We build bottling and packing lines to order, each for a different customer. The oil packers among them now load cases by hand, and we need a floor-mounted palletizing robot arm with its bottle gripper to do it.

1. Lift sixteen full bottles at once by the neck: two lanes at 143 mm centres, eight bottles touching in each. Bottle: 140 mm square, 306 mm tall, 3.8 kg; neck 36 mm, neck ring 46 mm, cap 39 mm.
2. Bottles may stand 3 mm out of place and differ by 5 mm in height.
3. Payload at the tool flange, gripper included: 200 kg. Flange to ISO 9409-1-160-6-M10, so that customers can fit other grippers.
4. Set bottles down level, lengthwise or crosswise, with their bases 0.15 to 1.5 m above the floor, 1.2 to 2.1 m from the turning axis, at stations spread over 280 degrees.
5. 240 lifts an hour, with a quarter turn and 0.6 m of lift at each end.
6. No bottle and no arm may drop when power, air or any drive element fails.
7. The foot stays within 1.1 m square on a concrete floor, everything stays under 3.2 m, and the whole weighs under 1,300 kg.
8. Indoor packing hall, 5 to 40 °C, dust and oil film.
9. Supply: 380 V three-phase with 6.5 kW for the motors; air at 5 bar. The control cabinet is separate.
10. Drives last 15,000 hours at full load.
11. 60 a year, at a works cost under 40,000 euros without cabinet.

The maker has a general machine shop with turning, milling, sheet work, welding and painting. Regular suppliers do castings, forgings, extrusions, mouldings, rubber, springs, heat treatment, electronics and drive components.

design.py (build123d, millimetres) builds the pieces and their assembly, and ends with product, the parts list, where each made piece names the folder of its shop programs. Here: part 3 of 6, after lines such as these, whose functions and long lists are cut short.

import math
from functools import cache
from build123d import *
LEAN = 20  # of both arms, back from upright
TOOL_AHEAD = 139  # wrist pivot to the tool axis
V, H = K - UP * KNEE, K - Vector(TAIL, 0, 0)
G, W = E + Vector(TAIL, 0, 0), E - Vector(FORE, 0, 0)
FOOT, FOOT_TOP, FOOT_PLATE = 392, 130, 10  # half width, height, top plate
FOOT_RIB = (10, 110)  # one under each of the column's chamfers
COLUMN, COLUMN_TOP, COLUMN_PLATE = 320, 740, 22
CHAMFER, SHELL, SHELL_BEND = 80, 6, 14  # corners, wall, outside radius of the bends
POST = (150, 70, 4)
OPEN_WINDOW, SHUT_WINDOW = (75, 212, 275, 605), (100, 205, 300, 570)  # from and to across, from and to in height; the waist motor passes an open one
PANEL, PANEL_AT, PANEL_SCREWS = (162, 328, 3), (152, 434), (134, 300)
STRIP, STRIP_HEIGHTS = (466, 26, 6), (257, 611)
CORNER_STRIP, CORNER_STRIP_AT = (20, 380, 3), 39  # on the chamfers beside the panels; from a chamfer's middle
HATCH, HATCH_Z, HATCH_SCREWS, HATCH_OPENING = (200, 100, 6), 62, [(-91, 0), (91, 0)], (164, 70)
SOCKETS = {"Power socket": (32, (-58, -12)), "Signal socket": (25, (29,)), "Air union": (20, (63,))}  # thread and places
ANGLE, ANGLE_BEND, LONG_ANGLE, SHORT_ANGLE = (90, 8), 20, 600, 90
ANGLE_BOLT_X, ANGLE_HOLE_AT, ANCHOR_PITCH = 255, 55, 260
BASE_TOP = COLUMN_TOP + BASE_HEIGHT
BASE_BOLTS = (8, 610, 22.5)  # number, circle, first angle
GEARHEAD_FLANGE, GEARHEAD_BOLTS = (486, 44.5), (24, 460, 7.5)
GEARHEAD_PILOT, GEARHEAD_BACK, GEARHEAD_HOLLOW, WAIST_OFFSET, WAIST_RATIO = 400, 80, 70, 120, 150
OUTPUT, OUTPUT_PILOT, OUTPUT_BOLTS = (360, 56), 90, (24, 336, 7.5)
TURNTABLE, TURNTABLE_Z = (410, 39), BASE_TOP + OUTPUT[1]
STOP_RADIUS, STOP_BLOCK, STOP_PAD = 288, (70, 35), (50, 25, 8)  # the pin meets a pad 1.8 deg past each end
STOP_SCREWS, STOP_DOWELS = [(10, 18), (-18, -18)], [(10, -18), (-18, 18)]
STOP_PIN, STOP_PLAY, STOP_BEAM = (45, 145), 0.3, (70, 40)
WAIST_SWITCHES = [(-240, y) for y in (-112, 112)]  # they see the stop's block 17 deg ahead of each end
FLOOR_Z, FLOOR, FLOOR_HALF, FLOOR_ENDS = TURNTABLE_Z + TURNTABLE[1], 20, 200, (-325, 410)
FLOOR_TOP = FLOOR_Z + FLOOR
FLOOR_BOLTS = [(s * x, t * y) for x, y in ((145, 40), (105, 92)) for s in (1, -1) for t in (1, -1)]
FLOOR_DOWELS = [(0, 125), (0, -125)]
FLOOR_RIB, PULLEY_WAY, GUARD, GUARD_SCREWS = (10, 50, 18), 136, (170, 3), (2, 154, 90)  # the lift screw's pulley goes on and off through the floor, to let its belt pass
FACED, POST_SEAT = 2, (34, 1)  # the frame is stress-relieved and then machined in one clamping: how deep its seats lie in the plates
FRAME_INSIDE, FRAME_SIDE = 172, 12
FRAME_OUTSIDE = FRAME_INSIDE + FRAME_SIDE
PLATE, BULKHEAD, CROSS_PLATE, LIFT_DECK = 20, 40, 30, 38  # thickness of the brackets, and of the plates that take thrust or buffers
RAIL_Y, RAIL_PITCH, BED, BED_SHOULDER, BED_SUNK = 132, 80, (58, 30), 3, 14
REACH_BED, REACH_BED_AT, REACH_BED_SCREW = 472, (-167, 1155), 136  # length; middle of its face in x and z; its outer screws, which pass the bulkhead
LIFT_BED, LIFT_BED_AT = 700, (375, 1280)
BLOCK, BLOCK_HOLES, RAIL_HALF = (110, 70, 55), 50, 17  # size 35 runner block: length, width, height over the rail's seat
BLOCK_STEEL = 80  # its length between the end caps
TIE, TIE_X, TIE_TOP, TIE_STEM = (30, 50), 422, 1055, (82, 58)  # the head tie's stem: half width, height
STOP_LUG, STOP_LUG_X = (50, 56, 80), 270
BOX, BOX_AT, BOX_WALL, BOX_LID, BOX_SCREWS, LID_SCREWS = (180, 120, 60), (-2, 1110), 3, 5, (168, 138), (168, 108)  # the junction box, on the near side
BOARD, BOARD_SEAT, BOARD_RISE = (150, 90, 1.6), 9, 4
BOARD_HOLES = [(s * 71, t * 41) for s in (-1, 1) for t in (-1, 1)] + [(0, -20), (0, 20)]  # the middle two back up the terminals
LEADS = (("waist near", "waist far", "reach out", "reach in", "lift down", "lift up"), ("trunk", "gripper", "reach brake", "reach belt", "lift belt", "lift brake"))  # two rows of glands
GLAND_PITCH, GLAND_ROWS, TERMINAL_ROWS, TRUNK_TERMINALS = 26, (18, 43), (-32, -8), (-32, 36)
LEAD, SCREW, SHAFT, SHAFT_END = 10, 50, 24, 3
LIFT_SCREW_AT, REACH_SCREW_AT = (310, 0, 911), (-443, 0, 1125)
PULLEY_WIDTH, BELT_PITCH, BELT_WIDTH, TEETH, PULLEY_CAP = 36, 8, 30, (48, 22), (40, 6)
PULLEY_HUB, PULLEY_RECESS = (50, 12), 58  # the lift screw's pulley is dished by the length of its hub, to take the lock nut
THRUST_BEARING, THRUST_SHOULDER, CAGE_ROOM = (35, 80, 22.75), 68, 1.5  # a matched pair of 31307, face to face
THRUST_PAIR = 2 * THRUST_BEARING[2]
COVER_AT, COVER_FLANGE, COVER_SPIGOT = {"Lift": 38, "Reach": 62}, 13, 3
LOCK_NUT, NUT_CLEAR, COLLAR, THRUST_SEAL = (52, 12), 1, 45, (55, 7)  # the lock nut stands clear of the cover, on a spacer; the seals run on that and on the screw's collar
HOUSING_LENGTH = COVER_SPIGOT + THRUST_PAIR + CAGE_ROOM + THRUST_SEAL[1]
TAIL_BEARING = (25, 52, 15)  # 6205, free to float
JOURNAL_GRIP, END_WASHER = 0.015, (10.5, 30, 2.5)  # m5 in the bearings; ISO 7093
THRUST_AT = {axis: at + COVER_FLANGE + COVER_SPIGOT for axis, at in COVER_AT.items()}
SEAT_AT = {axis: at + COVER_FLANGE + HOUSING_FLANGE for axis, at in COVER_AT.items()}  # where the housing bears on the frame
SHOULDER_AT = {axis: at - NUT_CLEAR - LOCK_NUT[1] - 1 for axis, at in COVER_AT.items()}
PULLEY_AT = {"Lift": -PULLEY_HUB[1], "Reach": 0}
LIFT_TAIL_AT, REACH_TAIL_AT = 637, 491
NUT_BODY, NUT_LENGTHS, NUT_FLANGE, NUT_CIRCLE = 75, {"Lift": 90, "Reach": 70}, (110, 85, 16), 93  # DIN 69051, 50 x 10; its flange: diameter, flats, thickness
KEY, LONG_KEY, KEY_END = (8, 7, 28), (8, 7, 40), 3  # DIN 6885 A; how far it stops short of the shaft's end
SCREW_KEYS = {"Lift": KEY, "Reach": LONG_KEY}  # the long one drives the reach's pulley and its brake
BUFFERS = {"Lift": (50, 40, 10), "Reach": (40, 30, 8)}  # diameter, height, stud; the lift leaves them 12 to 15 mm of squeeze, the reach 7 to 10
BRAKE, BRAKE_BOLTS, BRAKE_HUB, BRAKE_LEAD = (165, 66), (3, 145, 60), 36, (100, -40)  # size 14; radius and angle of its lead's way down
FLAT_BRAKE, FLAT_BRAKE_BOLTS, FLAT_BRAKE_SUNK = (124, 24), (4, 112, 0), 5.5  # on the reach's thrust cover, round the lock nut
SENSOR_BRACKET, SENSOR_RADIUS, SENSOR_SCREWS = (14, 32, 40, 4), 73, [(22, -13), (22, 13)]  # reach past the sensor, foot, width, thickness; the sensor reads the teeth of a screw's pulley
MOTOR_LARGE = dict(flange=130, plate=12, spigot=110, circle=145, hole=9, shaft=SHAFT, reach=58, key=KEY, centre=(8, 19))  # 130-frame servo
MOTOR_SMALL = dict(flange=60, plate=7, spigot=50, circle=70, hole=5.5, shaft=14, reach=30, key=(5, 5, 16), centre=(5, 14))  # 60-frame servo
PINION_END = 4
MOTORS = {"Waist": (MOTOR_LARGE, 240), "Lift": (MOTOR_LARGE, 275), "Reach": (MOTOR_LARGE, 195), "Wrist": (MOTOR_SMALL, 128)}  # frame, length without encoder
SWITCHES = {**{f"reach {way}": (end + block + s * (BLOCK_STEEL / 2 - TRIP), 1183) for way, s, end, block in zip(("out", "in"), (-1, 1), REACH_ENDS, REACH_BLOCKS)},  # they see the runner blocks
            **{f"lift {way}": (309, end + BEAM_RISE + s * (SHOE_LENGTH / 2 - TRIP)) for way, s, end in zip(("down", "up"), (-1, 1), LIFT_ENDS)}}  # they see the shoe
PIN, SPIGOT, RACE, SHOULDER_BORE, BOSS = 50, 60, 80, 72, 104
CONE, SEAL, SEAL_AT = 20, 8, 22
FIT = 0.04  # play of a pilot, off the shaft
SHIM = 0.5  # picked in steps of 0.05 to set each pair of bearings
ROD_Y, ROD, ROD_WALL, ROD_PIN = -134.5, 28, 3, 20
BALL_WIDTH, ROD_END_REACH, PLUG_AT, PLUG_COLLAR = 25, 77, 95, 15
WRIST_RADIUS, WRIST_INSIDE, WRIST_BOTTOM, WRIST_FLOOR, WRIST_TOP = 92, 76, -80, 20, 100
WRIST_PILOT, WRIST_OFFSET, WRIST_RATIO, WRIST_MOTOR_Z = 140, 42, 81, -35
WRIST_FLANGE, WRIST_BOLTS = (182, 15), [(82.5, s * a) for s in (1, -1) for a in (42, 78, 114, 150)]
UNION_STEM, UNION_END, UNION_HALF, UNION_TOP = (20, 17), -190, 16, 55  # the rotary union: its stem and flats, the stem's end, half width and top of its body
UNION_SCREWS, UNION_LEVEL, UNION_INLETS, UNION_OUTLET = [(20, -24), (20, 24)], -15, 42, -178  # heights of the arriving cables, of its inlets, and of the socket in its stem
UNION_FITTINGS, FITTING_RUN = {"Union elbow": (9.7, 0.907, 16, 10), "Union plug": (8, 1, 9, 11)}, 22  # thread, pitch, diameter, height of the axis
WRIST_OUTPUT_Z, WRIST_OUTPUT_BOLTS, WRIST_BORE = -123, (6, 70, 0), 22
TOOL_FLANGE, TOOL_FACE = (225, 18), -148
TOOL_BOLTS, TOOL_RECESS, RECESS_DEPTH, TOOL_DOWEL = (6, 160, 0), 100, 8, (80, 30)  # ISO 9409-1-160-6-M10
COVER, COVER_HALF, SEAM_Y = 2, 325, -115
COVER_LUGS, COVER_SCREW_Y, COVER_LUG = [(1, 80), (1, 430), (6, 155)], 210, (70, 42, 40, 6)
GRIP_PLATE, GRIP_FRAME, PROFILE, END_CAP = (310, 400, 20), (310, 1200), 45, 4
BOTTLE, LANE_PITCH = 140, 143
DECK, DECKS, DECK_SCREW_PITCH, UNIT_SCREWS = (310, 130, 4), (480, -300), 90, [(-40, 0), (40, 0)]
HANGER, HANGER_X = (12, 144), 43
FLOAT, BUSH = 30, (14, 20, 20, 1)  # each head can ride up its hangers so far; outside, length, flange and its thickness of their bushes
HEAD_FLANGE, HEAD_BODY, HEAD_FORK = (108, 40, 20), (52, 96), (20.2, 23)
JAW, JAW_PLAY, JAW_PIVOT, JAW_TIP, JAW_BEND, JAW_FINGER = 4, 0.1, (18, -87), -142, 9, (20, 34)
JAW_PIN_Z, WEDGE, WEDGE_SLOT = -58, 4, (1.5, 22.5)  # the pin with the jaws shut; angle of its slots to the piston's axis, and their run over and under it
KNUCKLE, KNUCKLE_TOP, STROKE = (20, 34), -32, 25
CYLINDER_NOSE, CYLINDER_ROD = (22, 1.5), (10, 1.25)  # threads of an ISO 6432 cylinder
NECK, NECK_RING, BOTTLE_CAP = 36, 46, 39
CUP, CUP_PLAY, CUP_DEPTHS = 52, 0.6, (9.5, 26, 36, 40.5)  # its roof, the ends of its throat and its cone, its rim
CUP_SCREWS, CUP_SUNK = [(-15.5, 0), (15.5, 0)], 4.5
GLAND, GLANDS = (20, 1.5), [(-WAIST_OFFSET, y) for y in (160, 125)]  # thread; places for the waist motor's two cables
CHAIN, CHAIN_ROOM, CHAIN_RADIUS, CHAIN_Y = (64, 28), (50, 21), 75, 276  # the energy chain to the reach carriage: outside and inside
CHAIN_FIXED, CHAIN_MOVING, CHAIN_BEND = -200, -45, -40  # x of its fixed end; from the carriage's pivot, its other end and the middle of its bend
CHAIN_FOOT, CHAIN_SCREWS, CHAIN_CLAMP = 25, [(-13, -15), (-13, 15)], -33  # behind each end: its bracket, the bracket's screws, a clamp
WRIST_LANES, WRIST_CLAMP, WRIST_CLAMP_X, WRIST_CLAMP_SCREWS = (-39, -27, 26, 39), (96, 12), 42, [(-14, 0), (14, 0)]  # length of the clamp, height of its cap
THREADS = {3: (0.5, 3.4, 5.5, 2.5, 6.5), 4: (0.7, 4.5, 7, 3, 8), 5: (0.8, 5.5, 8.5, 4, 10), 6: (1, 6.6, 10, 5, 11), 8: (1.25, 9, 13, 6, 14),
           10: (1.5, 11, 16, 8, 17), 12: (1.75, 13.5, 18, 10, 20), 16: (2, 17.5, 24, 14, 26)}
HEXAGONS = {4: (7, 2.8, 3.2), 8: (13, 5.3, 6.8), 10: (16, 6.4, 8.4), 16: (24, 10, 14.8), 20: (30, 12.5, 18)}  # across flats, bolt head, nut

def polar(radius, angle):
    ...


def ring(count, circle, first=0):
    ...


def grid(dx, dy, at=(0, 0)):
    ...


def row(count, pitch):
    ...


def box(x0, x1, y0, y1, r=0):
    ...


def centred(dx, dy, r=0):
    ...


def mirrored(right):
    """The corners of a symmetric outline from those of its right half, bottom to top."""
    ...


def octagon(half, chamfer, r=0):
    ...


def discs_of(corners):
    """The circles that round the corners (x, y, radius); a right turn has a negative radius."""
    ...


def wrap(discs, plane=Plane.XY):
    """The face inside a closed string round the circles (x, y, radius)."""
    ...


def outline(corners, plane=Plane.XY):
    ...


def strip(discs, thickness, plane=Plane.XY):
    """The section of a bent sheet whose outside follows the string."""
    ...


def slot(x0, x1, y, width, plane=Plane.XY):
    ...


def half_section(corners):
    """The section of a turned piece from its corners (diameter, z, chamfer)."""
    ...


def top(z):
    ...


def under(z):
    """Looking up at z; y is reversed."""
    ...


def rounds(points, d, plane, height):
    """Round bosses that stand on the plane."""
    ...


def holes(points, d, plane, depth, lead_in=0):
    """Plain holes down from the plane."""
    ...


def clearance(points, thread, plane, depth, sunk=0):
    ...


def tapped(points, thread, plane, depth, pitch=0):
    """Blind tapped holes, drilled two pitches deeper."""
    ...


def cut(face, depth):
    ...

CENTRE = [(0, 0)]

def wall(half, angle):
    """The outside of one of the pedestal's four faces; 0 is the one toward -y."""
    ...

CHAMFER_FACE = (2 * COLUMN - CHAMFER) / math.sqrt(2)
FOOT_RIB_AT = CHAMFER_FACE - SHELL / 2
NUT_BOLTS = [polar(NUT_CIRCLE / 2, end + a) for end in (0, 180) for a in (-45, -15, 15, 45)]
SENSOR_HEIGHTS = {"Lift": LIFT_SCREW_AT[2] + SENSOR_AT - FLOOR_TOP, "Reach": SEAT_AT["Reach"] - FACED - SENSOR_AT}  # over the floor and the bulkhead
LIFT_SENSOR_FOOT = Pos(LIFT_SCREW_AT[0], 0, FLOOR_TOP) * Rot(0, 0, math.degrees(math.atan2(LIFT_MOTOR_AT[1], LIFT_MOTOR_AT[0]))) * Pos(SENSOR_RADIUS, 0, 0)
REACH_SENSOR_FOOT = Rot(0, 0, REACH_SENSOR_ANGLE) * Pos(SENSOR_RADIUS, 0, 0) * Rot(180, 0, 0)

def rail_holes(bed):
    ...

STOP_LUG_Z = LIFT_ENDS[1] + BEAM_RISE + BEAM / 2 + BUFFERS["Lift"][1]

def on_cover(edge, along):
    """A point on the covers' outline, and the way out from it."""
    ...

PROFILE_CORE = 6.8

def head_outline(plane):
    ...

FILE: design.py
@cache
def make_head_block():
    width = HEAD_FLANGE[1]
    with BuildPart() as block:
        extrude(head_outline(Plane.XZ), width / 2, both=True)
        tapped(CENTRE, CYLINDER_NOSE[0], Plane.XY, 19, CYLINDER_NOSE[1])
        holes(CENTRE, CYLINDER_NOSE[0] - CYLINDER_NOSE[1], Plane.XY, HEAD_FORK[1] + 9)
        holes([(s * HANGER_X, 0) for s in (1, -1)], BUSH[0], Plane.XY, HEAD_BODY[1])
        for s in (1, -1):
            tapped([(JAW_PIVOT[0], -JAW_PIVOT[1])], 6, Plane((0, s * width / 2, 0), x_dir=(s, 0, 0), z_dir=(0, s, 0)), 11)
        tapped(CUP_SCREWS, 4, under(-HEAD_BODY[1]), 9)
    return block.part


@cache
def make_centring_cup():
    """Its throat holds the bottle's cap and its mouth the neck ring, which keeps the bottle within 1.5 degrees of upright in the swing."""
    (roof, throat, cone, rim), bore, mouth = CUP_DEPTHS, BOTTLE_CAP + CUP_PLAY, NECK_RING + CUP_PLAY
    with BuildPart() as cup:
        revolve(half_section([(0, 0), (0, -roof), (bore, -roof), (bore, -throat), (mouth, -cone), (mouth, -rim, 0.5), (CUP, -rim, 0.5), (CUP, 0, 3)]), Axis.Z)
        clearance(CUP_SCREWS, 4, under(-roof), roof, CUP_SUNK)
    return cup.part


@cache
def make_knuckle():
    """The head block's fork guides it, and takes what a bottle presses on one jaw."""
    size, height = KNUCKLE
    with BuildPart() as knuckle:
        extrude(outline(centred(size, size), top(KNUCKLE_TOP)), -height)
        tapped(CENTRE, CYLINDER_ROD[0], top(KNUCKLE_TOP), 16, CYLINDER_ROD[1])
        holes([(0, JAW_PIN_Z)], 6, Plane.XZ.offset(size / 2), size)
    return knuckle.part


JAW_FACE = HEAD_FLANGE[1] / 2 + JAW_PLAY + JAW
JAW_PATH = discs_of([(-14, JAW_TIP, 0), (JAW_FACE, JAW_TIP, JAW_BEND), (JAW_FACE, JAW_PIN_Z + 10, 0)])
WEDGE_WAY = polar(1, 90 + WEDGE)


@cache
def make_jaw():
    """Its slot is a wedge that locks itself: a bottle can't prise it open, and only the piston swings it, by 14 degrees."""
    (x, z), (inner, outer), crown, (over, down) = JAW_PIVOT, JAW_FINGER, JAW_PIN_Z + 10, WEDGE_SLOT
    flank = Plane.XZ.offset(JAW - JAW_FACE)
    knee, root = JAW_TIP + JAW_BEND, JAW_FACE - JAW_BEND
    with BuildPart() as jaw:
        extrude(outline([(inner, knee), (outer, knee), (47, JAW_PIN_Z - 14, 15), (42, crown, 10), (-9, crown, 6), (-7, z - 1, 6), (x + 8, z - 13, 5)], flank), -JAW)
        extrude(strip(discs_of([(root - 2, JAW_TIP, 0), (JAW_FACE, JAW_TIP, JAW_BEND), (JAW_FACE, knee, 0)]), JAW, Plane.YZ.offset(inner)), outer - inner)
        extrude(outline([(12, -14), (outer, -14, 4), (outer, root - 2), (12, root - 2)], top(JAW_TIP)), JAW)
        holes(CENTRE, NECK + CUP_PLAY, top(JAW_TIP + JAW), JAW)
        holes([JAW_PIVOT], 8, flank, JAW)
        cut(wrap([(run * WEDGE_WAY[0], JAW_PIN_Z + run * WEDGE_WAY[1], 3.1) for run in (over, -down)], flank), JAW)
    return jaw.part


# ---------------------------------------------------------------- bought parts, drawn simply

def hexagon(across, plane):
    return outline(ring(6, across / math.cos(math.pi / 6)), plane)


def shank(d, length):
    return [(0, -length), (d, -length, min(0.6, 0.12 * d))]


@cache
def make_cap_screw(d, length):
    _, _, head, key, _ = THREADS[d]
    with BuildPart() as screw:
        revolve(half_section([*shank(d, length), (d, 0), (head, 0), (head, d, 0.09 * d), (0, d)]), Axis.Z)
        cut(hexagon(key, top(d)), 0.55 * d)
    return screw.part


@cache
def make_button_screw(d, length):
    head, height = {4: (7.6, 2.2), 6: (10.5, 3.3)}[d]
    with BuildPart() as screw:
        revolve(half_section([*shank(d, length), (d, 0), (head, 0), (head, 0.15 * height), (0.9 * head, 0.4 * height), (0.75 * d + 0.5, height), (0, height)]), Axis.Z)
        cut(hexagon(0.64 * d, top(height)), 0.6 * height)
    return screw.part


@cache
def make_countersunk_screw(d, length):
    with BuildPart() as screw:
        revolve(half_section([*shank(d, length), (d, -0.62 * d), (2.24 * d, 0), (0, 0)]), Axis.Z)
        cut(hexagon(0.6 * d, Plane.XY), 0.4 * d)
    return screw.part


@cache
def make_hex_bolt(d, length):
    across, height, _ = HEXAGONS[d]
    with BuildPart() as bolt:
        revolve(half_section([*shank(d, length), (d, 0), (0, 0)]), Axis.Z)
        extrude(hexagon(across, Plane.XY), height)
    return bolt.part


@cache
def make_set_screw(d, length):
    with BuildPart() as screw:
        revolve(half_section([*shank(d, length), (d, 0), (0, 0)]), Axis.Z)
        cut(hexagon(d / 2, Plane.XY), 0.7 * d)
    return screw.part


@cache
def make_shoulder_screw():
    shoulder = JAW + 2 * JAW_PLAY
    with BuildPart() as screw:
        revolve(half_section([*shank(6, 9), (6, 0), (7.95, 0), (7.95, shoulder), (13, shoulder), (13, shoulder + 3.1, 0.8), (0, shoulder + 3.1)]), Axis.Z)
        cut(outline(centred(14, 1.6), top(shoulder + 3.1)), 1.6)
    return screw.part


@cache
def make_nut(d, height=0):
    with BuildPart() as nut:
        extrude(hexagon(HEXAGONS[d][0], Plane.XY), height or HEXAGONS[d][2])
        holes(CENTRE, d, top(2 * d), 2 * d)
    return nut.part


@cache
def make_nyloc_nut(d):
    collar, height = {4: (6.6, 5), 8: (12.2, 9.2)}[d]
    with BuildPart() as nut:
        add(make_nut(d))
        rounds(CENTRE, collar, Plane.XY, height)
        holes(CENTRE, d, top(height), height)
    return nut.part


@cache
def make_ring(bore, outside, height):
    with BuildPart() as washer:
        rounds(CENTRE, outside, Plane.XY, height)
        holes(CENTRE, bore, top(height), height)
    return washer.part


@cache
def make_dowel(d, length):
    with BuildPart() as dowel:
        revolve(half_section([(0, 0), (d, 0, d / 10), (d, length, d / 10), (0, length)]), Axis.Z)
    return dowel.part


@cache
def make_jaw_pin():
    """The grooves raise its middle third, which bites in the knuckle."""
    with BuildPart() as grooved:
        revolve(half_section([(0, 0), (6, 0, 0.6), (6, 16), (6.08, 18), (6.08, 32), (6, 34), (6, 50, 0.6), (0, 50)]), Axis.Z)
    return grooved.part


@cache
def make_key(width, height, length):
    with BuildPart() as key:
        extrude(slot((width - length) / 2, (length - width) / 2, 0, width), height)
    return key.part


def key_depth(key):
    return (key[1] + 1) / 2


def key_seat(d, key, z):
    """A closed keyway on the shaft's +x side."""
    width, _, length = key
    cut(wrap([(0, z + s * (length - width) / 2, width / 2) for s in (-1, 1)], Plane.YZ.offset(d / 2)), key_depth(key))


def keyed_bore(d, key, z, depth):
    holes(CENTRE, d, top(z), depth)
    cut(outline(box(0, d / 2 + key[1] - key_depth(key) + 0.3, -key[0] / 2, key[0] / 2), top(z)), depth)


@cache
def make_bearing_ring(bore, outside, width, inner):
    land, edge = bore + 0.32 * (outside - bore) + (0 if inner else 0.1), bore if inner else outside
    with BuildPart() as race:
        revolve(half_section([(edge, 0, 0.6), (land, 0), (land, width / 2 - 3), (land + 6, width / 2), (land, width / 2 + 3), (land, width), (edge, width, 0.6)]), Axis.Z)
    return race.part


@cache
def make_taper_cup():
    with BuildPart() as cup:
        revolve(half_section([(68, 0), (RACE, 0, 0.8), (RACE, 15.5, 0.3), (76, 15.5)]), Axis.Z)
    return cup.part


@cache
def make_taper_cone():
    with BuildPart() as cone:
        revolve(half_section([(PIN, 0, 0.3), (62, 0), (68, 0.5), (75.9, 15.5), (75, 17.5), (64, CONE), (PIN, CONE, 0.6)]), Axis.Z)
    return cone.part


@cache
def make_shaft_seal(outside):
    lip = SPIGOT - 0.6  # as moulded; the shaft opens it
    with BuildPart() as seal:
        revolve(half_section([(lip, 2), (64, 2), (64, 6), (outside - 4, 6), (outside - 4, 0), (outside, 0, 0.5), (outside, SEAL), (63, SEAL), (lip, 4)]), Axis.Z)
    return seal.part


@cache
def make_thrust_seal():
    (outside, width), lip = THRUST_SEAL, COLLAR - 0.6  # as moulded; the shaft opens it
    with BuildPart() as seal:
        revolve(half_section([(lip, 2), (COLLAR + 3, 2), (COLLAR + 3, 5), (outside - 3, 5), (outside - 3, 0), (outside, 0, 0.5), (outside, width), (COLLAR + 2, width), (lip, 4)]), Axis.Z)
    return seal.part


NIPPLE = (6.5, 10)  # diameter and height of a grease nipple


@cache
def make_grease_nipple():
    d, height = NIPPLE
    with BuildPart() as nipple:
        revolve(half_section([*shank(6, 5.5), (6, 0), (4.5, 3), (4.5, 5), (d, 6.5), (d, height, 1.5), (0, height)]), Axis.Z)
        extrude(hexagon(7, Plane.XY), 3)
    return nipple.part


def motor_bolts(frame, x=0):
    return [(x + u, v) for u, v in ring(4, frame["circle"], 45)]


CENTRE_GEAR = 2 * WAIST_OFFSET - 40


@cache
def make_waist_gearhead():
    (d, height), pilot, back = GEARHEAD_FLANGE, GEARHEAD_PILOT - 0.15, under(-GEARHEAD_BACK)
    with BuildPart() as case:
        revolve(half_section([(GEARHEAD_HOLLOW + 10, -GEARHEAD_BACK), (pilot, -GEARHEAD_BACK, 4), (pilot, 0), (d, 0, 1), (d, height, 1), (OUTPUT[0] + 0.2, height), (OUTPUT[0] + 0.2, 0),
                              (CENTRE_GEAR, 0), (CENTRE_GEAR, -50), (GEARHEAD_HOLLOW + 10, -50)]), Axis.Z)
        clearance(ring(*GEARHEAD_BOLTS), 12, top(height), height)
        holes([(-WAIST_OFFSET, 0)], 44, back, 73)
        holes([(-WAIST_OFFSET, 0)], MOTOR_LARGE["spigot"], back, 5)
        holes(motor_bolts(MOTOR_LARGE, -WAIST_OFFSET), 8, back, 18)
    return case.part


@cache
def make_waist_output():
    (d, height), hollow, pilot = OUTPUT, GEARHEAD_HOLLOW, OUTPUT_PILOT - FIT
    with BuildPart() as output:
        revolve(half_section([(hollow, -GEARHEAD_BACK), (hollow + 9.8, -GEARHEAD_BACK), (hollow + 9.8, -49.9), (CENTRE_GEAR - 0.2, -49.9), (CENTRE_GEAR - 0.2, 0.1), (d, 0.1), (d, height, 1),
                              (pilot, height), (pilot, height + 8, 1), (hollow, height + 8)]), Axis.Z)
        holes(ring(*OUTPUT_BOLTS), 12, top(height), 24)
    return output.part


def input_gear(frame, d):
    """The gearhead's first pinion, on the motor's shaft; z = 0 is the motor's flange."""
    with BuildPart() as gear:
        rounds(CENTRE, d, top(6), frame["reach"] + PINION_END - 6)
        keyed_bore(frame["shaft"], frame["key"], frame["reach"], frame["reach"])
        clearance(CENTRE, frame["centre"][0], top(frame["reach"] + PINION_END), PINION_END)
    return gear.part


@cache
def make_waist_pinion():
    return input_gear(MOTOR_LARGE, 40)


@cache
def make_wrist_pinion():
    return input_gear(MOTOR_SMALL, 23)


WRIST_RING = WRIST_BOTTOM - WRIST_FLANGE[1]
WRIST_TAPS = motor_bolts(MOTOR_SMALL, -WRIST_OFFSET) + UNION_SCREWS + [(WRIST_CLAMP_X, y) for y, _ in WRIST_CLAMP_SCREWS]


@cache
def make_wrist_gearhead():
    pad = MOTOR_SMALL["flange"] / 2
    with BuildPart() as case:
        revolve(half_section([(0, -108), (146, -108, 1), (146, WRIST_RING), (WRIST_FLANGE[0], WRIST_RING, 1), (WRIST_FLANGE[0], WRIST_BOTTOM, 0.5), (WRIST_PILOT - 0.1, WRIST_BOTTOM), (WRIST_PILOT - 0.1, WRIST_MOTOR_Z, 2), (0, WRIST_MOTOR_Z)]), Axis.Z)
        extrude(outline(box(-WRIST_OFFSET - pad, pad - WRIST_OFFSET, -pad, pad, 7.5), top(WRIST_MOTOR_Z)), WRIST_BOTTOM - WRIST_MOTOR_Z)
        holes(CENTRE, 100.2, under(-108), 30)
        holes(CENTRE, 60, under(-108), 54)
        holes(CENTRE, WRIST_BORE, top(WRIST_MOTOR_Z), 30)
        holes([(-WRIST_OFFSET, 0)], 26, top(WRIST_MOTOR_Z), 41)
        holes([(-WRIST_OFFSET, 0)], MOTOR_SMALL["spigot"], top(WRIST_MOTOR_Z), 5)
        holes(WRIST_TAPS, 5, top(WRIST_MOTOR_Z), 13)
        clearance([polar(*p) for p in WRIST_BOLTS], 8, top(WRIST_BOTTOM), WRIST_FLANGE[1])
    return case.part


@cache
def make_wrist_output():
    with BuildPart() as output:
        revolve(half_section([(WRIST_BORE, WRIST_OUTPUT_Z), (100, WRIST_OUTPUT_Z, 1), (100, -78.1), (59.8, -78.1), (59.8, -54.1), (WRIST_BORE, -54.1)]), Axis.Z)
        holes(ring(*WRIST_OUTPUT_BOLTS), 8, under(WRIST_OUTPUT_Z), 17)
    return output.part


def side_port(y, z):
    """Looking out along y, with its own y upward."""
    return Plane((0, y, z), x_dir=(-math.copysign(1, y), 0, 0), z_dir=(0, y, 0))


PORT_DEPTH = 7
UNION_PORTS = {"Union body": {"Union elbow": side_port(UNION_HALF, UNION_INLETS), "Union plug": side_port(-UNION_HALF, UNION_INLETS)},
               "Union stem": {"Union elbow": Plane((0, 0, UNION_END), x_dir=(0, -1, 0), z_dir=(0, 0, -1)), "Union plug": side_port(UNION_STEM[1] / 2, UNION_OUTLET)}}


def union_ports(part):
    for fitting, port in UNION_PORTS[part].items():
        holes(CENTRE, UNION_FITTINGS[fitting][0], port, PORT_DEPTH)


@cache
def make_union_body():
    with BuildPart() as body:
        extrude(outline(box(-11, 27, -31, 31, 4), top(WRIST_MOTOR_Z)), 8)
        extrude(outline(box(-11, 27, -UNION_HALF, UNION_HALF, 4), top(WRIST_MOTOR_Z)), UNION_TOP - WRIST_MOTOR_Z)
        holes(CENTRE, 16.1, under(WRIST_MOTOR_Z), UNION_TOP - 8 - WRIST_MOTOR_Z)
        clearance(UNION_SCREWS, 5, top(WRIST_MOTOR_Z + 8), 8)
        union_ports("Union body")
    return body.part


@cache
def make_union_stem():
    (d, flats), neck = UNION_STEM, WRIST_MOTOR_Z - 0.1
    with BuildPart() as stem:
        revolve(half_section([(0, UNION_END), (d, UNION_END, 1), (d, neck), (16, neck), (16, UNION_TOP - 8.1), (0, UNION_TOP - 8.1)]), Axis.Z)
        for s in (1, -1):
            extrude(outline(box(-d, d, s * flats / 2, s * d), top(UNION_END)), TOOL_FACE + RECESS_DEPTH + 3 - UNION_END, mode=Mode.SUBTRACT)
        union_ports("Union stem")
    return stem.part


@cache
def make_union_fitting(name):
    """It swivels on its thread; its mouth looks along -y."""
    thread, _, d, level = UNION_FITTINGS[name]
    with BuildPart() as fitting:
        revolve(half_section([*shank(thread, PORT_DEPTH - 1.5), (thread, level), (0, level)]), Axis.Z)
        extrude(hexagon(thread + 3, Plane.XY), 4)
        rounds([(0, level)], d, Plane.XZ.offset(-d / 2), FITTING_RUN + d / 2)
    return fitting.part


def plug_size(frame):
    """Diameter and length of a servo's connectors, and the length of its encoder."""
    return (26, 25, 35) if frame is MOTOR_LARGE else (16, 12, 20)


@cache
def make_servo_stator(axis):
    frame, length = MOTORS[axis]
    size, (plug, out, _) = frame["flange"], plug_size(frame)
    with BuildPart() as stator:
        extrude(outline(centred(size, size, size / 14)), -frame["plate"])
        extrude(outline(octagon(size / 2, 0.31 * size)), -length)
        rounds(CENTRE, frame["spigot"], Plane.XY, 4)
        rounds([(0, 1.5 * plug - length)], plug, Plane.YZ.offset(size / 2), out)
        if frame is MOTOR_SMALL:  # angled
            rounds([(size / 2 + out, 1.5 * plug - length)], plug - 1, Plane.XZ.offset(-plug), 1.5 * plug)
        holes(CENTRE, 0.56 * size, top(-0.2 * size), length - 0.35 * size)
        holes(CENTRE, frame["shaft"] + 0.1, top(4), length + 4)
        holes(motor_bolts(frame), frame["hole"], Plane.XY, frame["plate"])
    return stator.part


@cache
def make_servo_rotor(axis):
    frame, length = MOTORS[axis]
    size, d, reach = frame["flange"], frame["shaft"], frame["reach"]
    with BuildPart() as rotor:
        revolve(half_section([(0, 1 - length), (d, 1 - length), (d, 0.15 * size - length + 0.1), (0.55 * size, 0.15 * size - length + 0.1), (0.55 * size, -0.2 * size - 0.1), (d, -0.2 * size - 0.1), (d, reach, 1), (0, reach)]), Axis.Z)
        key_seat(d, frame["key"], reach - KEY_END - frame["key"][2] / 2)
        holes(CENTRE, frame["centre"][0], top(reach), frame["centre"][1])
    return rotor.part

@cache
def make_servo_encoder(axis):
    frame, length = MOTORS[axis]
    d, (plug, out, height) = 0.8 * frame["flange"], plug_size(frame)
    with BuildPart() as encoder:
        revolve(half_section([(0, -length - height), (d, -length - height, 3), (d, -length), (0, -length)]), Axis.Z)
        rounds([(0, -length - height / 2)], 0.7 * plug, Plane.YZ, frame["flange"] / 2 + out)
        if frame is MOTOR_SMALL:  # angled
            rounds([(frame["flange"] / 2 + out, -length - height / 2)], 0.8 * plug, Plane.XZ.offset(-plug / 2), 1.5 * plug)
    return encoder.part


def tail_stack(tail, brake):
    """Where the end washer lies: on the tail bearing, or on the brake's hub above it."""
    return tail + PLATE + BRAKE_HUB if brake else tail + 2 + TAIL_BEARING[2]


def key_at(axis):
    return PULLEY_AT[axis] + SHAFT_END + KEY_END + SCREW_KEYS[axis][2] / 2


def ball_screw(axis, tail):
    """With its ends machined by its maker; the ball track is not drawn."""
    bore, brake, start, seat = THRUST_BEARING[0], axis == "Lift", PULLEY_AT[axis] + SHAFT_END, THRUST_AT[axis]
    head, foot, track = bore + JOURNAL_GRIP, TAIL_BEARING[0] + JOURNAL_GRIP, COVER_AT[axis] + COVER_FLANGE + HOUSING_LENGTH + 2
    journal, step, tip = tail + 2, tail_stack(tail, False) - 0.5, tail_stack(tail, brake) - 0.5
    end = [(foot, step), (SHAFT, step), (SHAFT, tip, 1)] if brake else [(foot, tip, 1)]
    with BuildPart() as screw:
        revolve(half_section([(0, start), (SHAFT, start, 1), (SHAFT, SHOULDER_AT[axis]), (bore, SHOULDER_AT[axis], 0.8), (bore, seat + 2), (head, seat + 3), (head, seat + THRUST_PAIR), (COLLAR, seat + THRUST_PAIR),
                              (COLLAR, track), (SCREW, track), (SCREW, journal - 3, 1), (32, journal - 3), (32, journal), (foot, journal), *end, (0, tip)]), Axis.Z)
        key_seat(SHAFT, SCREW_KEYS[axis], key_at(axis))
        holes(CENTRE, 8, under(start), 19)
        holes(CENTRE, 10, top(tip), 22)
        if brake:
            key_seat(SHAFT, KEY, tail + PLATE + 19)
    return screw.part


@cache
def make_lift_screw():
    return ball_screw("Lift", LIFT_TAIL_AT)


@cache
def make_reach_screw():
    return ball_screw("Reach", REACH_TAIL_AT)


@cache
def make_ball_nut(axis):
    (d, flats, flange), length = NUT_FLANGE, NUT_LENGTHS[axis]
    with BuildPart() as nut:
        rounds(CENTRE, d, Plane.XY, flange)
        extrude(outline(centred(2 * d, flats)), flange, mode=Mode.INTERSECT)
        rounds(CENTRE, NUT_BODY - FIT, top(flange - length), length - flange)
        rounds([(0, flange / 2)], NIPPLE[0], Plane.YZ.offset(d / 2 - 1), NIPPLE[1])
        holes(CENTRE, SCREW + 0.1, top(flange), length)
        clearance(NUT_BOLTS, 10, top(flange), flange)
    return nut.part


@cache
def make_lock_nut():
    d, height = LOCK_NUT
    with BuildPart() as nut:
        revolve(half_section([(THRUST_BEARING[0], 0), (d, 0, 0.5), (d, height - 2), (COLLAR, height), (THRUST_BEARING[0], height)]), Axis.Z)
        with PolarLocations(d / 2, 4):
            Box(4, 5, 12, mode=Mode.SUBTRACT)
    return nut.part


def pulley_radius(teeth):
    return teeth * BELT_PITCH / math.pi / 2 - 0.69


def toothed(teeth, flanges):
    radius = pulley_radius(teeth)
    rounds(CENTRE, 2 * radius, Plane.XY, PULLEY_WIDTH)
    holes(ring(teeth, 2 * radius - 1.6), 5.2, top(PULLEY_WIDTH), PULLEY_WIDTH)
    for z in (0, PULLEY_WIDTH - 2)[:flanges]:
        rounds(CENTRE, 2 * radius + 9, top(z), 2)


@cache
def make_pulley(teeth, flanges):
    """The motor's pulley guides the belt, which slides off the reach screw's plain one."""
    radius, side = pulley_radius(teeth), Plane.YZ.offset(pulley_radius(teeth) + 1)
    with BuildPart() as pulley:
        toothed(teeth, flanges)
        keyed_bore(SHAFT, KEY, PULLEY_WIDTH, PULLEY_WIDTH)
        holes([(0, PULLEY_WIDTH / 2)], 6, side, radius)
        holes([(0, PULLEY_WIDTH / 2)], 6.6, side, radius - 25)
    return pulley.part


@cache
def make_dished_pulley():
    """It has a flange underneath only, and slides down out of its belt."""
    d, length = PULLEY_HUB
    with BuildPart() as pulley:
        toothed(TEETH[0], 1)
        rounds(CENTRE, d, top(-length), length)
        holes(CENTRE, PULLEY_RECESS, top(PULLEY_WIDTH), length)
        keyed_bore(SHAFT, KEY, PULLEY_WIDTH, PULLEY_WIDTH + length)
    return pulley.part


@cache
def make_belt(motor_at):
    def loop(back):
        return wrap([(0, 0, pulley_radius(TEETH[0]) + back), (*motor_at, pulley_radius(TEETH[1]) + back)], top((PULLEY_WIDTH + BELT_WIDTH) / 2))

    with BuildPart() as belt:
        extrude(loop(2.6), -BELT_WIDTH)
        cut(loop(0), BELT_WIDTH)
    return belt.part


def rail_section(gap):
    return mirrored([(17 + gap, 0), (17 + gap, 11), (13 + gap, 15), (13 + gap, 18), (17 + gap, 22), (17 + gap, 26), (14 + gap, 29 + gap)])


@cache
def make_rail(bed):
    with BuildPart() as rail:
        extrude(outline(rail_section(0), Plane.YZ), bed / 2, both=True)
        clearance(rail_holes(bed), 8, top(29), 29, 12)
    return rail.part


@cache
def make_runner_block():
    length, width, height = BLOCK
    with BuildPart() as block:
        extrude(outline(box(-width / 2, width / 2, 7.5, height), Plane.YZ), BLOCK_STEEL / 2, both=True)
        extrude(outline(box(1 - width / 2, width / 2 - 1, 8, height - 2), Plane.YZ), length / 2, both=True)  # end caps with wipers
        rounds([(0, height - 10)], NIPPLE[0], Plane.YZ.offset(length / 2), NIPPLE[1])
        extrude(outline(rail_section(0.05), Plane.YZ), length, both=True, mode=Mode.SUBTRACT)
        holes(grid(BLOCK_HOLES, BLOCK_HOLES), 8, top(height), 13)
    return block.part


@cache
def make_slide_buffer(axis):
    d, height, stud = BUFFERS[axis]
    with BuildPart() as buffer:
        revolve(half_section([*shank(stud, 2 * stud), (stud, 0), (d, 0), (d, height, 2), (0, height)]), Axis.Z)
    return buffer.part


@cache
def make_stop_pad():
    with BuildPart() as pad:
        extrude(outline(centred(*STOP_PAD[:2])), STOP_PAD[2])
    return pad.part


@cache
def make_brake_body():
    d, height = BRAKE
    with BuildPart() as body:
        revolve(half_section([(46, 0), (d, 0), (d, height, 3), (46, height), (46, 18), (116, 18), (116, 8), (46, 8)]), Axis.Z)
        clearance(ring(*BRAKE_BOLTS), 8, top(height), height)
    return body.part


@cache
def make_brake_disc():
    with BuildPart() as disc:
        revolve(half_section([(0, -3), (32, -3), (32, 3), (45, 3), (45, 8.2), (114, 8.2), (114, 17.8), (45, 17.8), (45, BRAKE_HUB), (0, BRAKE_HUB)]), Axis.Z)
        keyed_bore(SHAFT, KEY, BRAKE_HUB, BRAKE_HUB + 3)
    return disc.part


@cache
def make_flat_brake_body():
    d, height = FLAT_BRAKE
    with BuildPart() as body:
        revolve(half_section([(LOCK_NUT[0] + 2, 0), (d, 0), (d, height), (46, height), (46, 22), (100, 22), (100, 16), (LOCK_NUT[0] + 2, 16)]), Axis.Z)
        clearance(ring(*FLAT_BRAKE_BOLTS), 5, top(height), height, FLAT_BRAKE_SUNK)
    return body.part


@cache
def make_flat_brake_disc():
    """Its hub lies between the screw's shoulder and the pulley."""
    back, front = (COVER_AT["Reach"] - at for at in (SHOULDER_AT["Reach"], PULLEY_WIDTH))
    with BuildPart() as disc:
        revolve(half_section([(0, back), (40, back), (40, 16.2), (98, 16.2), (98, 21.8), (40, 21.8), (40, front), (0, front)]), Axis.Z)
        keyed_bore(SHAFT, LONG_KEY, front, front)
    return disc.part


@cache
def make_chain_half(s):
    (width, height), (room, clear) = CHAIN, CHAIN_ROOM
    end, level, floor = (CHAIN_MOVING if s > 0 else CHAIN_FIXED - H.X) - CHAIN_BEND, s * CHAIN_RADIUS, (height - clear) / 2

    def run(depth):
        outside = CHAIN_RADIUS + depth / 2
        return strip([(end - CHAIN_FOOT, -outside, 0), (0, 0, outside), (end - CHAIN_FOOT, outside, 0)], depth, Plane.XZ)

    with BuildPart() as chain:
        extrude(run(height), width / 2, both=True)
        extrude(run(clear), room / 2, both=True, mode=Mode.SUBTRACT)
        extrude(outline(centred(8 * CHAIN_RADIUS, 2 * width), top(s * 0.1)), 2 * level, mode=Mode.INTERSECT)
        cut(outline(box(end - CHAIN_FOOT, end, -room / 2, room / 2), top(level + height / 2)), floor)
        clearance([(end + x, y) for x, y in CHAIN_SCREWS], 5, top(level - clear / 2), floor)
    return chain.part


SWITCH_REACH, WAIST_SWITCH_REACH = FRAME_SIDE + 3, FLOOR_TOP - BASE_TOP - STOP_BLOCK[1] - 2  # from the lock nut to the sensing face


@cache
def make_proximity_switch(reach, length):
    with BuildPart() as switch:
        rounds(CENTRE, 12, top(-reach), length)
        extrude(hexagon(17, Plane.XY), 4)
    return switch.part


BOX_GLANDS = {name: (x, z) for names, z in zip(LEADS, GLAND_ROWS) for name, x in zip(names, row(len(names), GLAND_PITCH))}
TERMINALS = {name: (BOX_GLANDS[name][0], y) for names, y in zip(LEADS, TERMINAL_ROWS) for name in names} | {"trunk": TRUNK_TERMINALS}
BOX_BOTTOM, BOX_BOTTOM_WALL, BOARD_SCREWS = Plane.XZ.offset(BOX[1] / 2), 8, [(x, y + BOARD_RISE) for x, y in BOARD_HOLES]


def gland_size(name):
    return GLAND[0] if name == "trunk" else 12


@cache
def make_junction_box():
    """It comes tapped for its glands."""
    width, height, depth = BOX
    with BuildPart() as case:
        extrude(outline(centred(width, height, 6)), depth)
        cut(outline(box(BOX_WALL - width / 2, width / 2 - BOX_WALL, BOX_BOTTOM_WALL - height / 2, height / 2 - BOX_WALL, 3), top(depth)), depth - BOX_WALL)
        for x in row(2, BOX_SCREWS[0]):
            extrude(wrap([(x, y, 6) for y in row(2, BOX_SCREWS[1])]), BOX_WALL)
        rounds(grid(*LID_SCREWS), 10, Plane.XY, depth)
        rounds(BOARD_SCREWS, 7, Plane.XY, BOARD_SEAT)
        clearance(grid(*BOX_SCREWS), 5, top(BOX_WALL), BOX_WALL)
        holes(grid(*LID_SCREWS), 4, top(depth), 10)
        holes(BOARD_SCREWS, 3, top(BOARD_SEAT), 6)
        for name, at in BOX_GLANDS.items():
            holes([at], gland_size(name), BOX_BOTTOM, BOX_BOTTOM_WALL)
    return case.part


@cache
def make_box_lid():
    with BuildPart() as lid:
        extrude(outline(centred(*BOX[:2], 6)), BOX_LID)
        clearance(grid(*LID_SCREWS), 4, top(BOX_LID), BOX_LID)
    return lid.part


@cache
def make_lead_gland():
    with BuildPart() as gland:
        revolve(half_section([(6.5, -8), (12, -8), (12, 7), (16.7, 7), (16.7, 16), (12, 22), (6.5, 22)]), Axis.Z)
        extrude(hexagon(15, Plane.XY), 3.5)
        holes(CENTRE, 6.5, top(22), 22)
    return gland.part


@cache
def make_socket(name):
    thread = SOCKETS[name][0]
    with BuildPart() as socket:
        rounds(CENTRE, thread, top(-12), 42)
        extrude(hexagon(thread + 4, Plane.XY), 6)
        holes(CENTRE, thread - 7, top(30), 15)
    return socket.part


@cache
def make_cable_gland():
    with BuildPart() as gland:
        rounds(CENTRE, GLAND[0], top(-9), 34)
        for z, height in ((0, 5), (9, 12)):
            extrude(hexagon(24, top(z)), height)
        holes(CENTRE, 12, top(25), 34)
    return gland.part


@cache
def make_earth_lug():
    """Its barrel points along -y."""
    with BuildPart() as lug:
        extrude(wrap([(0, 0, 6), (-3, -14, 0), (3, -14, 0)]), 1)
        rounds([(0, 3.2)], 6, Plane.XZ.offset(11), 11)
        holes(CENTRE, 6.4, top(1), 1)
    return lug.part


ROD_END_BALL = 34.9


@cache
def make_rod_end():
    """Its shank points along +x."""
    with BuildPart() as end:
        rounds(CENTRE, 50, top(-9), 18)
        extrude(outline([(15, -12), (40, -12), (40, 12), (15, 12)]), 9, both=True)
        rounds(CENTRE, ROD, Plane.YZ.offset(32), ROD_END_REACH - 32)
        Sphere(ROD_END_BALL / 2 + 0.04, mode=Mode.SUBTRACT)
        holes(CENTRE, ROD_PIN, Plane.YZ.offset(ROD_END_REACH), 33)
    return end.part


@cache
def make_rod_ball():
    with BuildPart() as ball:
        Sphere(ROD_END_BALL / 2)
        Box(40, 40, BALL_WIDTH, mode=Mode.INTERSECT)
        for end in (top(BALL_WIDTH / 2), under(-BALL_WIDTH / 2)):
            holes(CENTRE, ROD_PIN, end, BALL_WIDTH, 0.6)
    return ball.part


@cache
def make_slot_nut():
    """z = 0 is the profile's face."""
    with BuildPart() as nut:
        extrude(outline(mirrored([(6.5, -10.5), (9.6, -7), (9.6, -4.5), (4.9, -4.5), (4.9, -1)]), Plane.XZ), 10, both=True)
        holes(CENTRE, 8, Plane.XY, 11)
    return nut.part


@cache
def make_end_cap():
    with BuildPart() as cap:
        extrude(outline(centred(PROFILE, PROFILE, 2)), END_CAP)
        rounds(CENTRE, PROFILE_CORE + 0.08, top(-10), 10)
    return cap.part


@cache
def make_hanger_bush():
    (outside, length, flange, thickness), bore = BUSH, HANGER[0] + 0.08
    with BuildPart() as bush:
        revolve(half_section([(bore, thickness - length), (outside + FIT, thickness - length, 0.4), (outside + FIT, 0), (flange, 0), (flange, thickness), (bore, thickness)]), Axis.Z)
    return bush.part


CYLINDER_PORT, CYLINDER_TOP, PISTON_AT = 86, HANGER[1] - FLOAT, (57, 65)


@cache
def make_cylinder_barrel():
    """Its rear boss meets the carrier when the head has ridden right up."""
    (low, high), nose = PISTON_AT, CYLINDER_NOSE[0]
    with BuildPart() as barrel:
        revolve(half_section([(10.1, -17), (nose, -17, 1), (nose, 0), (31, 0, 1), (31, 18), (27, 18), (27, 77), (31, 77), (31, 95, 1), (nose, 95), (nose, CYLINDER_TOP, 1), (0, CYLINDER_TOP),
                              (0, high), (25, high), (25, low - STROKE), (10.1, low - STROKE)]), Axis.Z)
        rounds([(0, CYLINDER_PORT)], 11, Plane.XZ.offset(12), 14)  # push-in fitting
    return barrel.part


@cache
def make_cylinder_rod():
    low, high = PISTON_AT
    with BuildPart() as rod:
        revolve(half_section([*shank(10, 46), (10, low), (24.9, low), (24.9, high), (0, high)]), Axis.Z)
    return rod.part


@cache
def make_distributor():
    """z = 0 is the carrier's underside; the tee on top lies along y."""
    with BuildPart() as block:
        extrude(outline(centred(26, 36, 3)), -24)
        rounds(CENTRE, 10, Plane.XY, 26)
        for s in (1, -1):
            rounds([(y, -13) for y in (-9, 9)], 11, Plane.YZ.offset(s * 17 - 4), 8)
    return block.part


FITTING_LEVEL = 12


def air_fitting(run):
    """It screws down on a distributor's stem, and so clamps that to the carrier."""
    with BuildPart() as fitting:
        rounds([(0, FITTING_LEVEL)], 14, Plane.XZ.offset(-18), run)
        extrude(hexagon(15, Plane.XY), FITTING_LEVEL)
        holes(CENTRE, 10, under(0), 17)
    return fitting.part


@cache
def make_air_tee():
    return air_fitting(36)


@cache
def make_air_elbow():
    return air_fitting(25)


@cache
def make_valve():
    with BuildPart() as valve:
        extrude(outline(box(-50, 50, -55, 20, 3)), 14)
        extrude(outline(box(-45, 15, -22, 16, 3), top(14)), 28)
        extrude(outline(box(15, 48, -18, 12, 3), top(14)), 66)  # solenoid and plug
        rounds([(-18, -42), (18, -42)], 16, top(-12), 12)
        holes(UNIT_SCREWS, 5, under(0), 11)
    return valve.part


@cache
def make_reservoir():
    with BuildPart() as tank:
        extrude(outline(centred(100, 16, 3)), -14)
        rounds([(0, -26)], 42, Plane.YZ.offset(-90), 180)
        rounds([(-62, -26), (62, -26)], 17, Plane.XZ.offset(-32), 14)
        holes(UNIT_SCREWS, 5, Plane.XY, 11)
    return tank.part


@cache
def make_pressure_switch():
    with BuildPart() as switch:
        extrude(outline(box(-14, 14, -30, 30, 3)), 4)
        extrude(outline(box(12, 62, -30, 30, 3)), 26)
        clearance(CENTRE, 8, top(4), 4)
    return switch.part


@cache
def make_bottle():
    """It hangs by its neck ring on the jaws' tips."""
    ring_z, half = JAW_TIP + JAW, BOTTLE / 2
    shoulder, bottom = ring_z - 69, ring_z - 275
    with BuildPart() as bottle:
        extrude(outline(octagon(half, 22), top(shoulder)), bottom - shoulder)
        loft([outline(octagon(half, 22), top(shoulder)), outline(octagon(NECK / 2 + 1, 10), top(ring_z - 8))])
        for s in (1, -1):  # finger grips
            cut(outline(mirrored([(20, shoulder + 8, 3), (11, shoulder + 36, 10)]), Plane((s * half, 0, 0), x_dir=(0, s, 0), z_dir=(s, 0, 0))), 34)
        for z in row(8, 23):
            level = top((shoulder + bottom) / 2 + z)
            cut(outline(centred(2 * BOTTLE, 2 * BOTTLE), level) - outline(octagon(half - 4, 20), level), 7)
        revolve(half_section([(0, ring_z - 9), (NECK, ring_z - 9), (NECK, ring_z), (NECK_RING, ring_z), (NECK_RING, ring_z + 3), (NECK, ring_z + 3), (NECK, ring_z + 10), (BOTTLE_CAP, ring_z + 10), (BOTTLE_CAP, ring_z + 31, 2), (0, ring_z + 31)]), Axis.Z)
    return bottle.part


# ---------------------------------------------------------------- where the copies go

COPIES = {}  # piece: place, body and job of each copy


def put(piece, body, spots, job=""):
    COPIES.setdefault(piece, []).extend((spot, body, job) for spot in (spots if isinstance(spots, list) else [spots]))


def places(piece):
    return [spot for spot, _, _ in COPIES[piece]]


def named(piece, job=None):
    return [f"{piece}-{k}" for k, (_, _, its) in enumerate(COPIES[piece], 1) if job in (None, its)]


FLIP = Rot(180, 0, 0)
SIDES = (-1, 1)  # near, far
HALF_TURNS = [Rot(0, 0, 0), Rot(0, 0, 180)]


def side(y):
    """For a plate drawn in x and z, whose underside lies at y and whose top faces the viewer."""
    return Plane.XZ.offset(-y).location


def outward(at, s):
    """On a pivot's axis, looking out to one side."""
    return Pos(at) * Rot(-90 * s, 0, 0)


def on(frame, points, z=0, turn=Rot(0, 0, 0)):
    return [frame * Pos(x, y, z) * turn for x, y in points]


def crank(pivot, offset, y=ROD_Y):
    return pivot + Vector(offset[0], y, offset[1])


WORLD = Location()
FRONT_ARM, REAR_ARM = Pos(H) * Rot(0, LEAN, 0), Pos(V) * Rot(0, LEAN, 0)
WRIST = Pos(W - Vector(TOOL_AHEAD, 0, 0))
GRIPPER = WRIST * Pos(0, 0, TOOL_FACE - GRIP_PLATE[2])
LIFT_AXIS, REACH_AXIS = Pos(*LIFT_SCREW_AT), Pos(*REACH_SCREW_AT) * Plane.YZ.location
GEARHEAD = Pos(0, 0, BASE_TOP)

# Pedestal
put("Foot shell", "base", HALF_TURNS)
put("Foot plate", "base", Pos(0, 0, FOOT_TOP - FOOT_PLATE))
put("Foot rib", "base", [Rot(0, 0, a) * Pos(0, FOOT_RIB_AT, FOOT_TOP - FOOT_PLATE - FOOT_RIB[1] / 2) for a in (45, 135, 225, 315)])
put("Column post", "base", [Rot(0, 0, a) * Pos(0, COLUMN - SHELL - POST[1] / 2, FOOT_TOP) for a in (0, 90, 180, 270)])
put("Column sill", "base", Pos(0, 0, OPEN_WINDOW[2] - SHELL))
put("Column top", "base", Pos(0, 0, COLUMN_TOP - SHIM - COLUMN_PLATE))
put("Column front", "base", HALF_TURNS[0])
put("Column back", "base", HALF_TURNS[1])
for angle in (0, -90):
    face = wall(COLUMN, angle).location
    put("Panel strip", "base", on(face, [(0, z) for z in STRIP_HEIGHTS]))
    for s in SIDES:
        put("Access panel", "base", face * Pos(s * PANEL_AT[0], PANEL_AT[1]))
        put("Corner strip", "base", wall(CHAMFER_FACE, angle + 45 * s).location * Pos(-s * CORNER_STRIP_AT, PANEL_AT[1]), "back" if (angle, s) == (-90, -1) else "front")
        put("Button screw M6x10", "base", on(face, grid(*PANEL_SCREWS, (s * PANEL_AT[0], PANEL_AT[1])), PANEL[2]))
HATCHES = [wall(FOOT, angle).location * Pos(0, HATCH_Z) for angle in (0, 180)]
put("Foot hatch", "base", HATCHES[0])
put("Hatch strip", "base", HATCHES[0] * Pos(0, 0, HATCH[2]))
put("Socket plate", "base", HATCHES[1])
put("Button screw M6x12", "base", [spot for hatch in HATCHES for spot in on(hatch, HATCH_SCREWS, HATCH[2])])
for name, (_, spots) in SOCKETS.items():
    put(name, "base", on(HATCHES[1], [(x, 0) for x in spots], HATCH[2]))
put("Long angle", "base", [Rot(0, 0, a) * Pos(0, FOOT, 0) for a in (90, -90)])
put("Short angle", "base", [turn * Pos(s * ANGLE_BOLT_X, FOOT, 0) for turn in HALF_TURNS for s in SIDES])
for angle in (0, 90, 180, 270):
    bolts = [(s * ANGLE_BOLT_X, ANGLE_HOLE_AT) for s in SIDES]
    put("Bolt M16x35", "base", on(wall(FOOT, angle).location, bolts, ANGLE[1]))
    put("Nut M16", "base", on(wall(FOOT, angle).location, bolts, -SHELL, FLIP))


def put_motor(axis, body, flange):
    """A servo whose shaft points along the flange's z, with its key."""
    frame = MOTORS[axis][0]
    put(f"{axis} motor", body, flange)
    put(f"{axis} encoder", body, flange)
    put(f"{axis} rotor", f"{axis.lower()} rotor", flange)
    put_key(frame["key"], frame["shaft"], f"{axis.lower()} rotor", flange * Pos(0, 0, frame["reach"] - KEY_END - frame["key"][2] / 2), f"{axis} motor")


def put_key(key, d, body, middle, job):
    put("Key {}x{}x{}".format(*key), body, middle * Pos(d / 2 - key_depth(key), 0, 0) * Rot(0, 90, 0), job)


# Waist
put("Base shim", "base", on(WORLD, ring(*BASE_BOLTS), COLUMN_TOP - SHIM))
put("Base", "base", Pos(0, 0, COLUMN_TOP))
put("Screw M16x55", "base", on(WORLD, ring(*BASE_BOLTS), BASE_TOP - 17))
put("Waist gearhead", "base", GEARHEAD)
put("Waist output", "turret", GEARHEAD)
put("Screw M12x70", "base", on(GEARHEAD, ring(*GEARHEAD_BOLTS), GEARHEAD_FLANGE[1]))
WAIST_MOTOR = GEARHEAD * Pos(-WAIST_OFFSET, 0, -GEARHEAD_BACK) * Rot(0, 0, 90)
put("Waist pinion", "waist rotor", WAIST_MOTOR)
put("Screw M8x20", "waist rotor", WAIST_MOTOR * Pos(0, 0, MOTOR_LARGE["reach"] + PINION_END), "Waist pinion")
put_motor("Waist", "base", WAIST_MOTOR)
put("Screw M8x25", "base", on(WAIST_MOTOR, motor_bolts(MOTOR_LARGE), -MOTOR_LARGE["plate"], FLIP), "waist motor")
WAIST_STOP = Pos(STOP_RADIUS, 0, BASE_TOP)
put("Waist stop", "base", WAIST_STOP)
put("Stop pad", "base", [WAIST_STOP * Pos(0, 0, STOP_BLOCK[1] - STOP_PAD[1] / 2) * turn * side(-STOP_BLOCK[0] / 2) for turn in HALF_TURNS])
put("Screw M16x45", "base", on(WAIST_STOP, STOP_SCREWS, STOP_BLOCK[1] - 17), "waist stop")
put("Dowel 16x50", "base", on(WAIST_STOP, STOP_DOWELS, -25))
put("Turntable", "turret", Pos(0, 0, TURNTABLE_Z))
put("Screw M12x45", "turret", on(WORLD, ring(*OUTPUT_BOLTS), FLOOR_Z - 13), "turntable")
put("Dowel 12x40", "turret", on(WORLD, FLOOR_DOWELS, FLOOR_Z - 22), "turntable")

# Frame
put("Frame floor", "turret", Pos(0, 0, FLOOR_Z))
put("Screw M16x45", "turret", on(WORLD, FLOOR_BOLTS, FLOOR_TOP), "floor")
put("Frame side", "turret", [side(-FRAME_INSIDE), side(FRAME_OUTSIDE)])
BULKHEAD_FACE = REACH_AXIS * Pos(0, 0, SEAT_AT["Reach"] - FACED)
put("Bulkhead", "turret", BULKHEAD_FACE)
CROSS_FACE = REACH_AXIS * Pos(0, 0, REACH_TAIL_AT + FACED - CROSS_PLATE)
put("Cross plate", "turret", CROSS_FACE)
put("Floor rib", "turret", Pos(FLOOR_ENDS[1] - FLOOR_RIB[0], 0, FLOOR_TOP) * Plane.YZ.location)
GUARD_FACE = Pos(LIFT_SCREW_AT[0], 0, FLOOR_Z - GUARD[1])
put("Pulley guard", "turret", GUARD_FACE)
put("Screw M5x12", "turret", on(GUARD_FACE, ring(*GUARD_SCREWS), 0, FLIP), "guard")
put("Frame tie", "turret", Pos(TIE_X, 0, TIE_TOP))
put("Head tie", "turret", Pos(TIE_X - TIE[0] / 2, 0, LIFT_SCREW_AT[2] + LIFT_TAIL_AT) * Plane.YZ.location)
put("Stop lug", "turret", [Pos(STOP_LUG_X, s * (FRAME_INSIDE - STOP_LUG[1] / 2), STOP_LUG_Z) for s in SIDES])
STOP_SOCKET = Pos(-STOP_RADIUS, 0, FLOOR_TOP)
put("Stop beam", "turret", STOP_SOCKET)
put("Stop pin", "turret", STOP_SOCKET * Pos(0, 0, STOP_BEAM[1]))
put("Set screw M8x12", "turret", STOP_SOCKET * Pos((STOP_PIN[0] - STOP_PLAY) / 2 + 12, 0, STOP_BEAM[1] / 2) * Rot(0, 90, 0))
put("Waist switch", "turret", on(WORLD, WAIST_SWITCHES, FLOOR_TOP))
for axis, piece, foot in (("Lift", "Sensor bracket", LIFT_SENSOR_FOOT), ("Reach", "Long sensor bracket", BULKHEAD_FACE * REACH_SENSOR_FOOT)):
    put(piece, "turret", foot * Rot(-90, 0, 0))
    put("Screw M5x12", "turret", on(foot, SENSOR_SCREWS, SENSOR_BRACKET[3]), f"{axis} sensor")
    put("Tooth sensor", "turret", foot * Pos(SENSOR_BRACKET[3], 0, SENSOR_HEIGHTS[axis]) * Rot(0, 90, 0), axis)
REACH_RAILS = [Pos(REACH_BED_AT[0], s * RAIL_Y, REACH_BED_AT[1]) * Rot(0, 0, 90 - 90 * s) for s in SIDES]
LIFT_RAILS = [Plane((LIFT_BED_AT[0], s * RAIL_Y, LIFT_BED_AT[1]), x_dir=(0, 0, s), z_dir=(-1, 0, 0)).location for s in SIDES]
for lug in COVER_LUGS:
    at, out = on_cover(*lug)
    for s in SIDES:
        web = Plane((at.X - COVER * out.X, s * FRAME_OUTSIDE, at.Y - COVER * out.Y), x_dir=(0, s, 0), z_dir=(s * out.Y, 0, -s * out.X))
        put("Cover lug", "turret", web.location, f"side {s}")
        put("Button screw M6x8", "turret", Plane((at.X, s * COVER_SCREW_Y, at.Y), z_dir=(out.X, 0, out.Y)).location)
for name, (x, z) in SWITCHES.items():
    s = 1 if "reach" in name else -1
    put("Proximity switch", "turret", outward((x, s * FRAME_OUTSIDE, z), s))
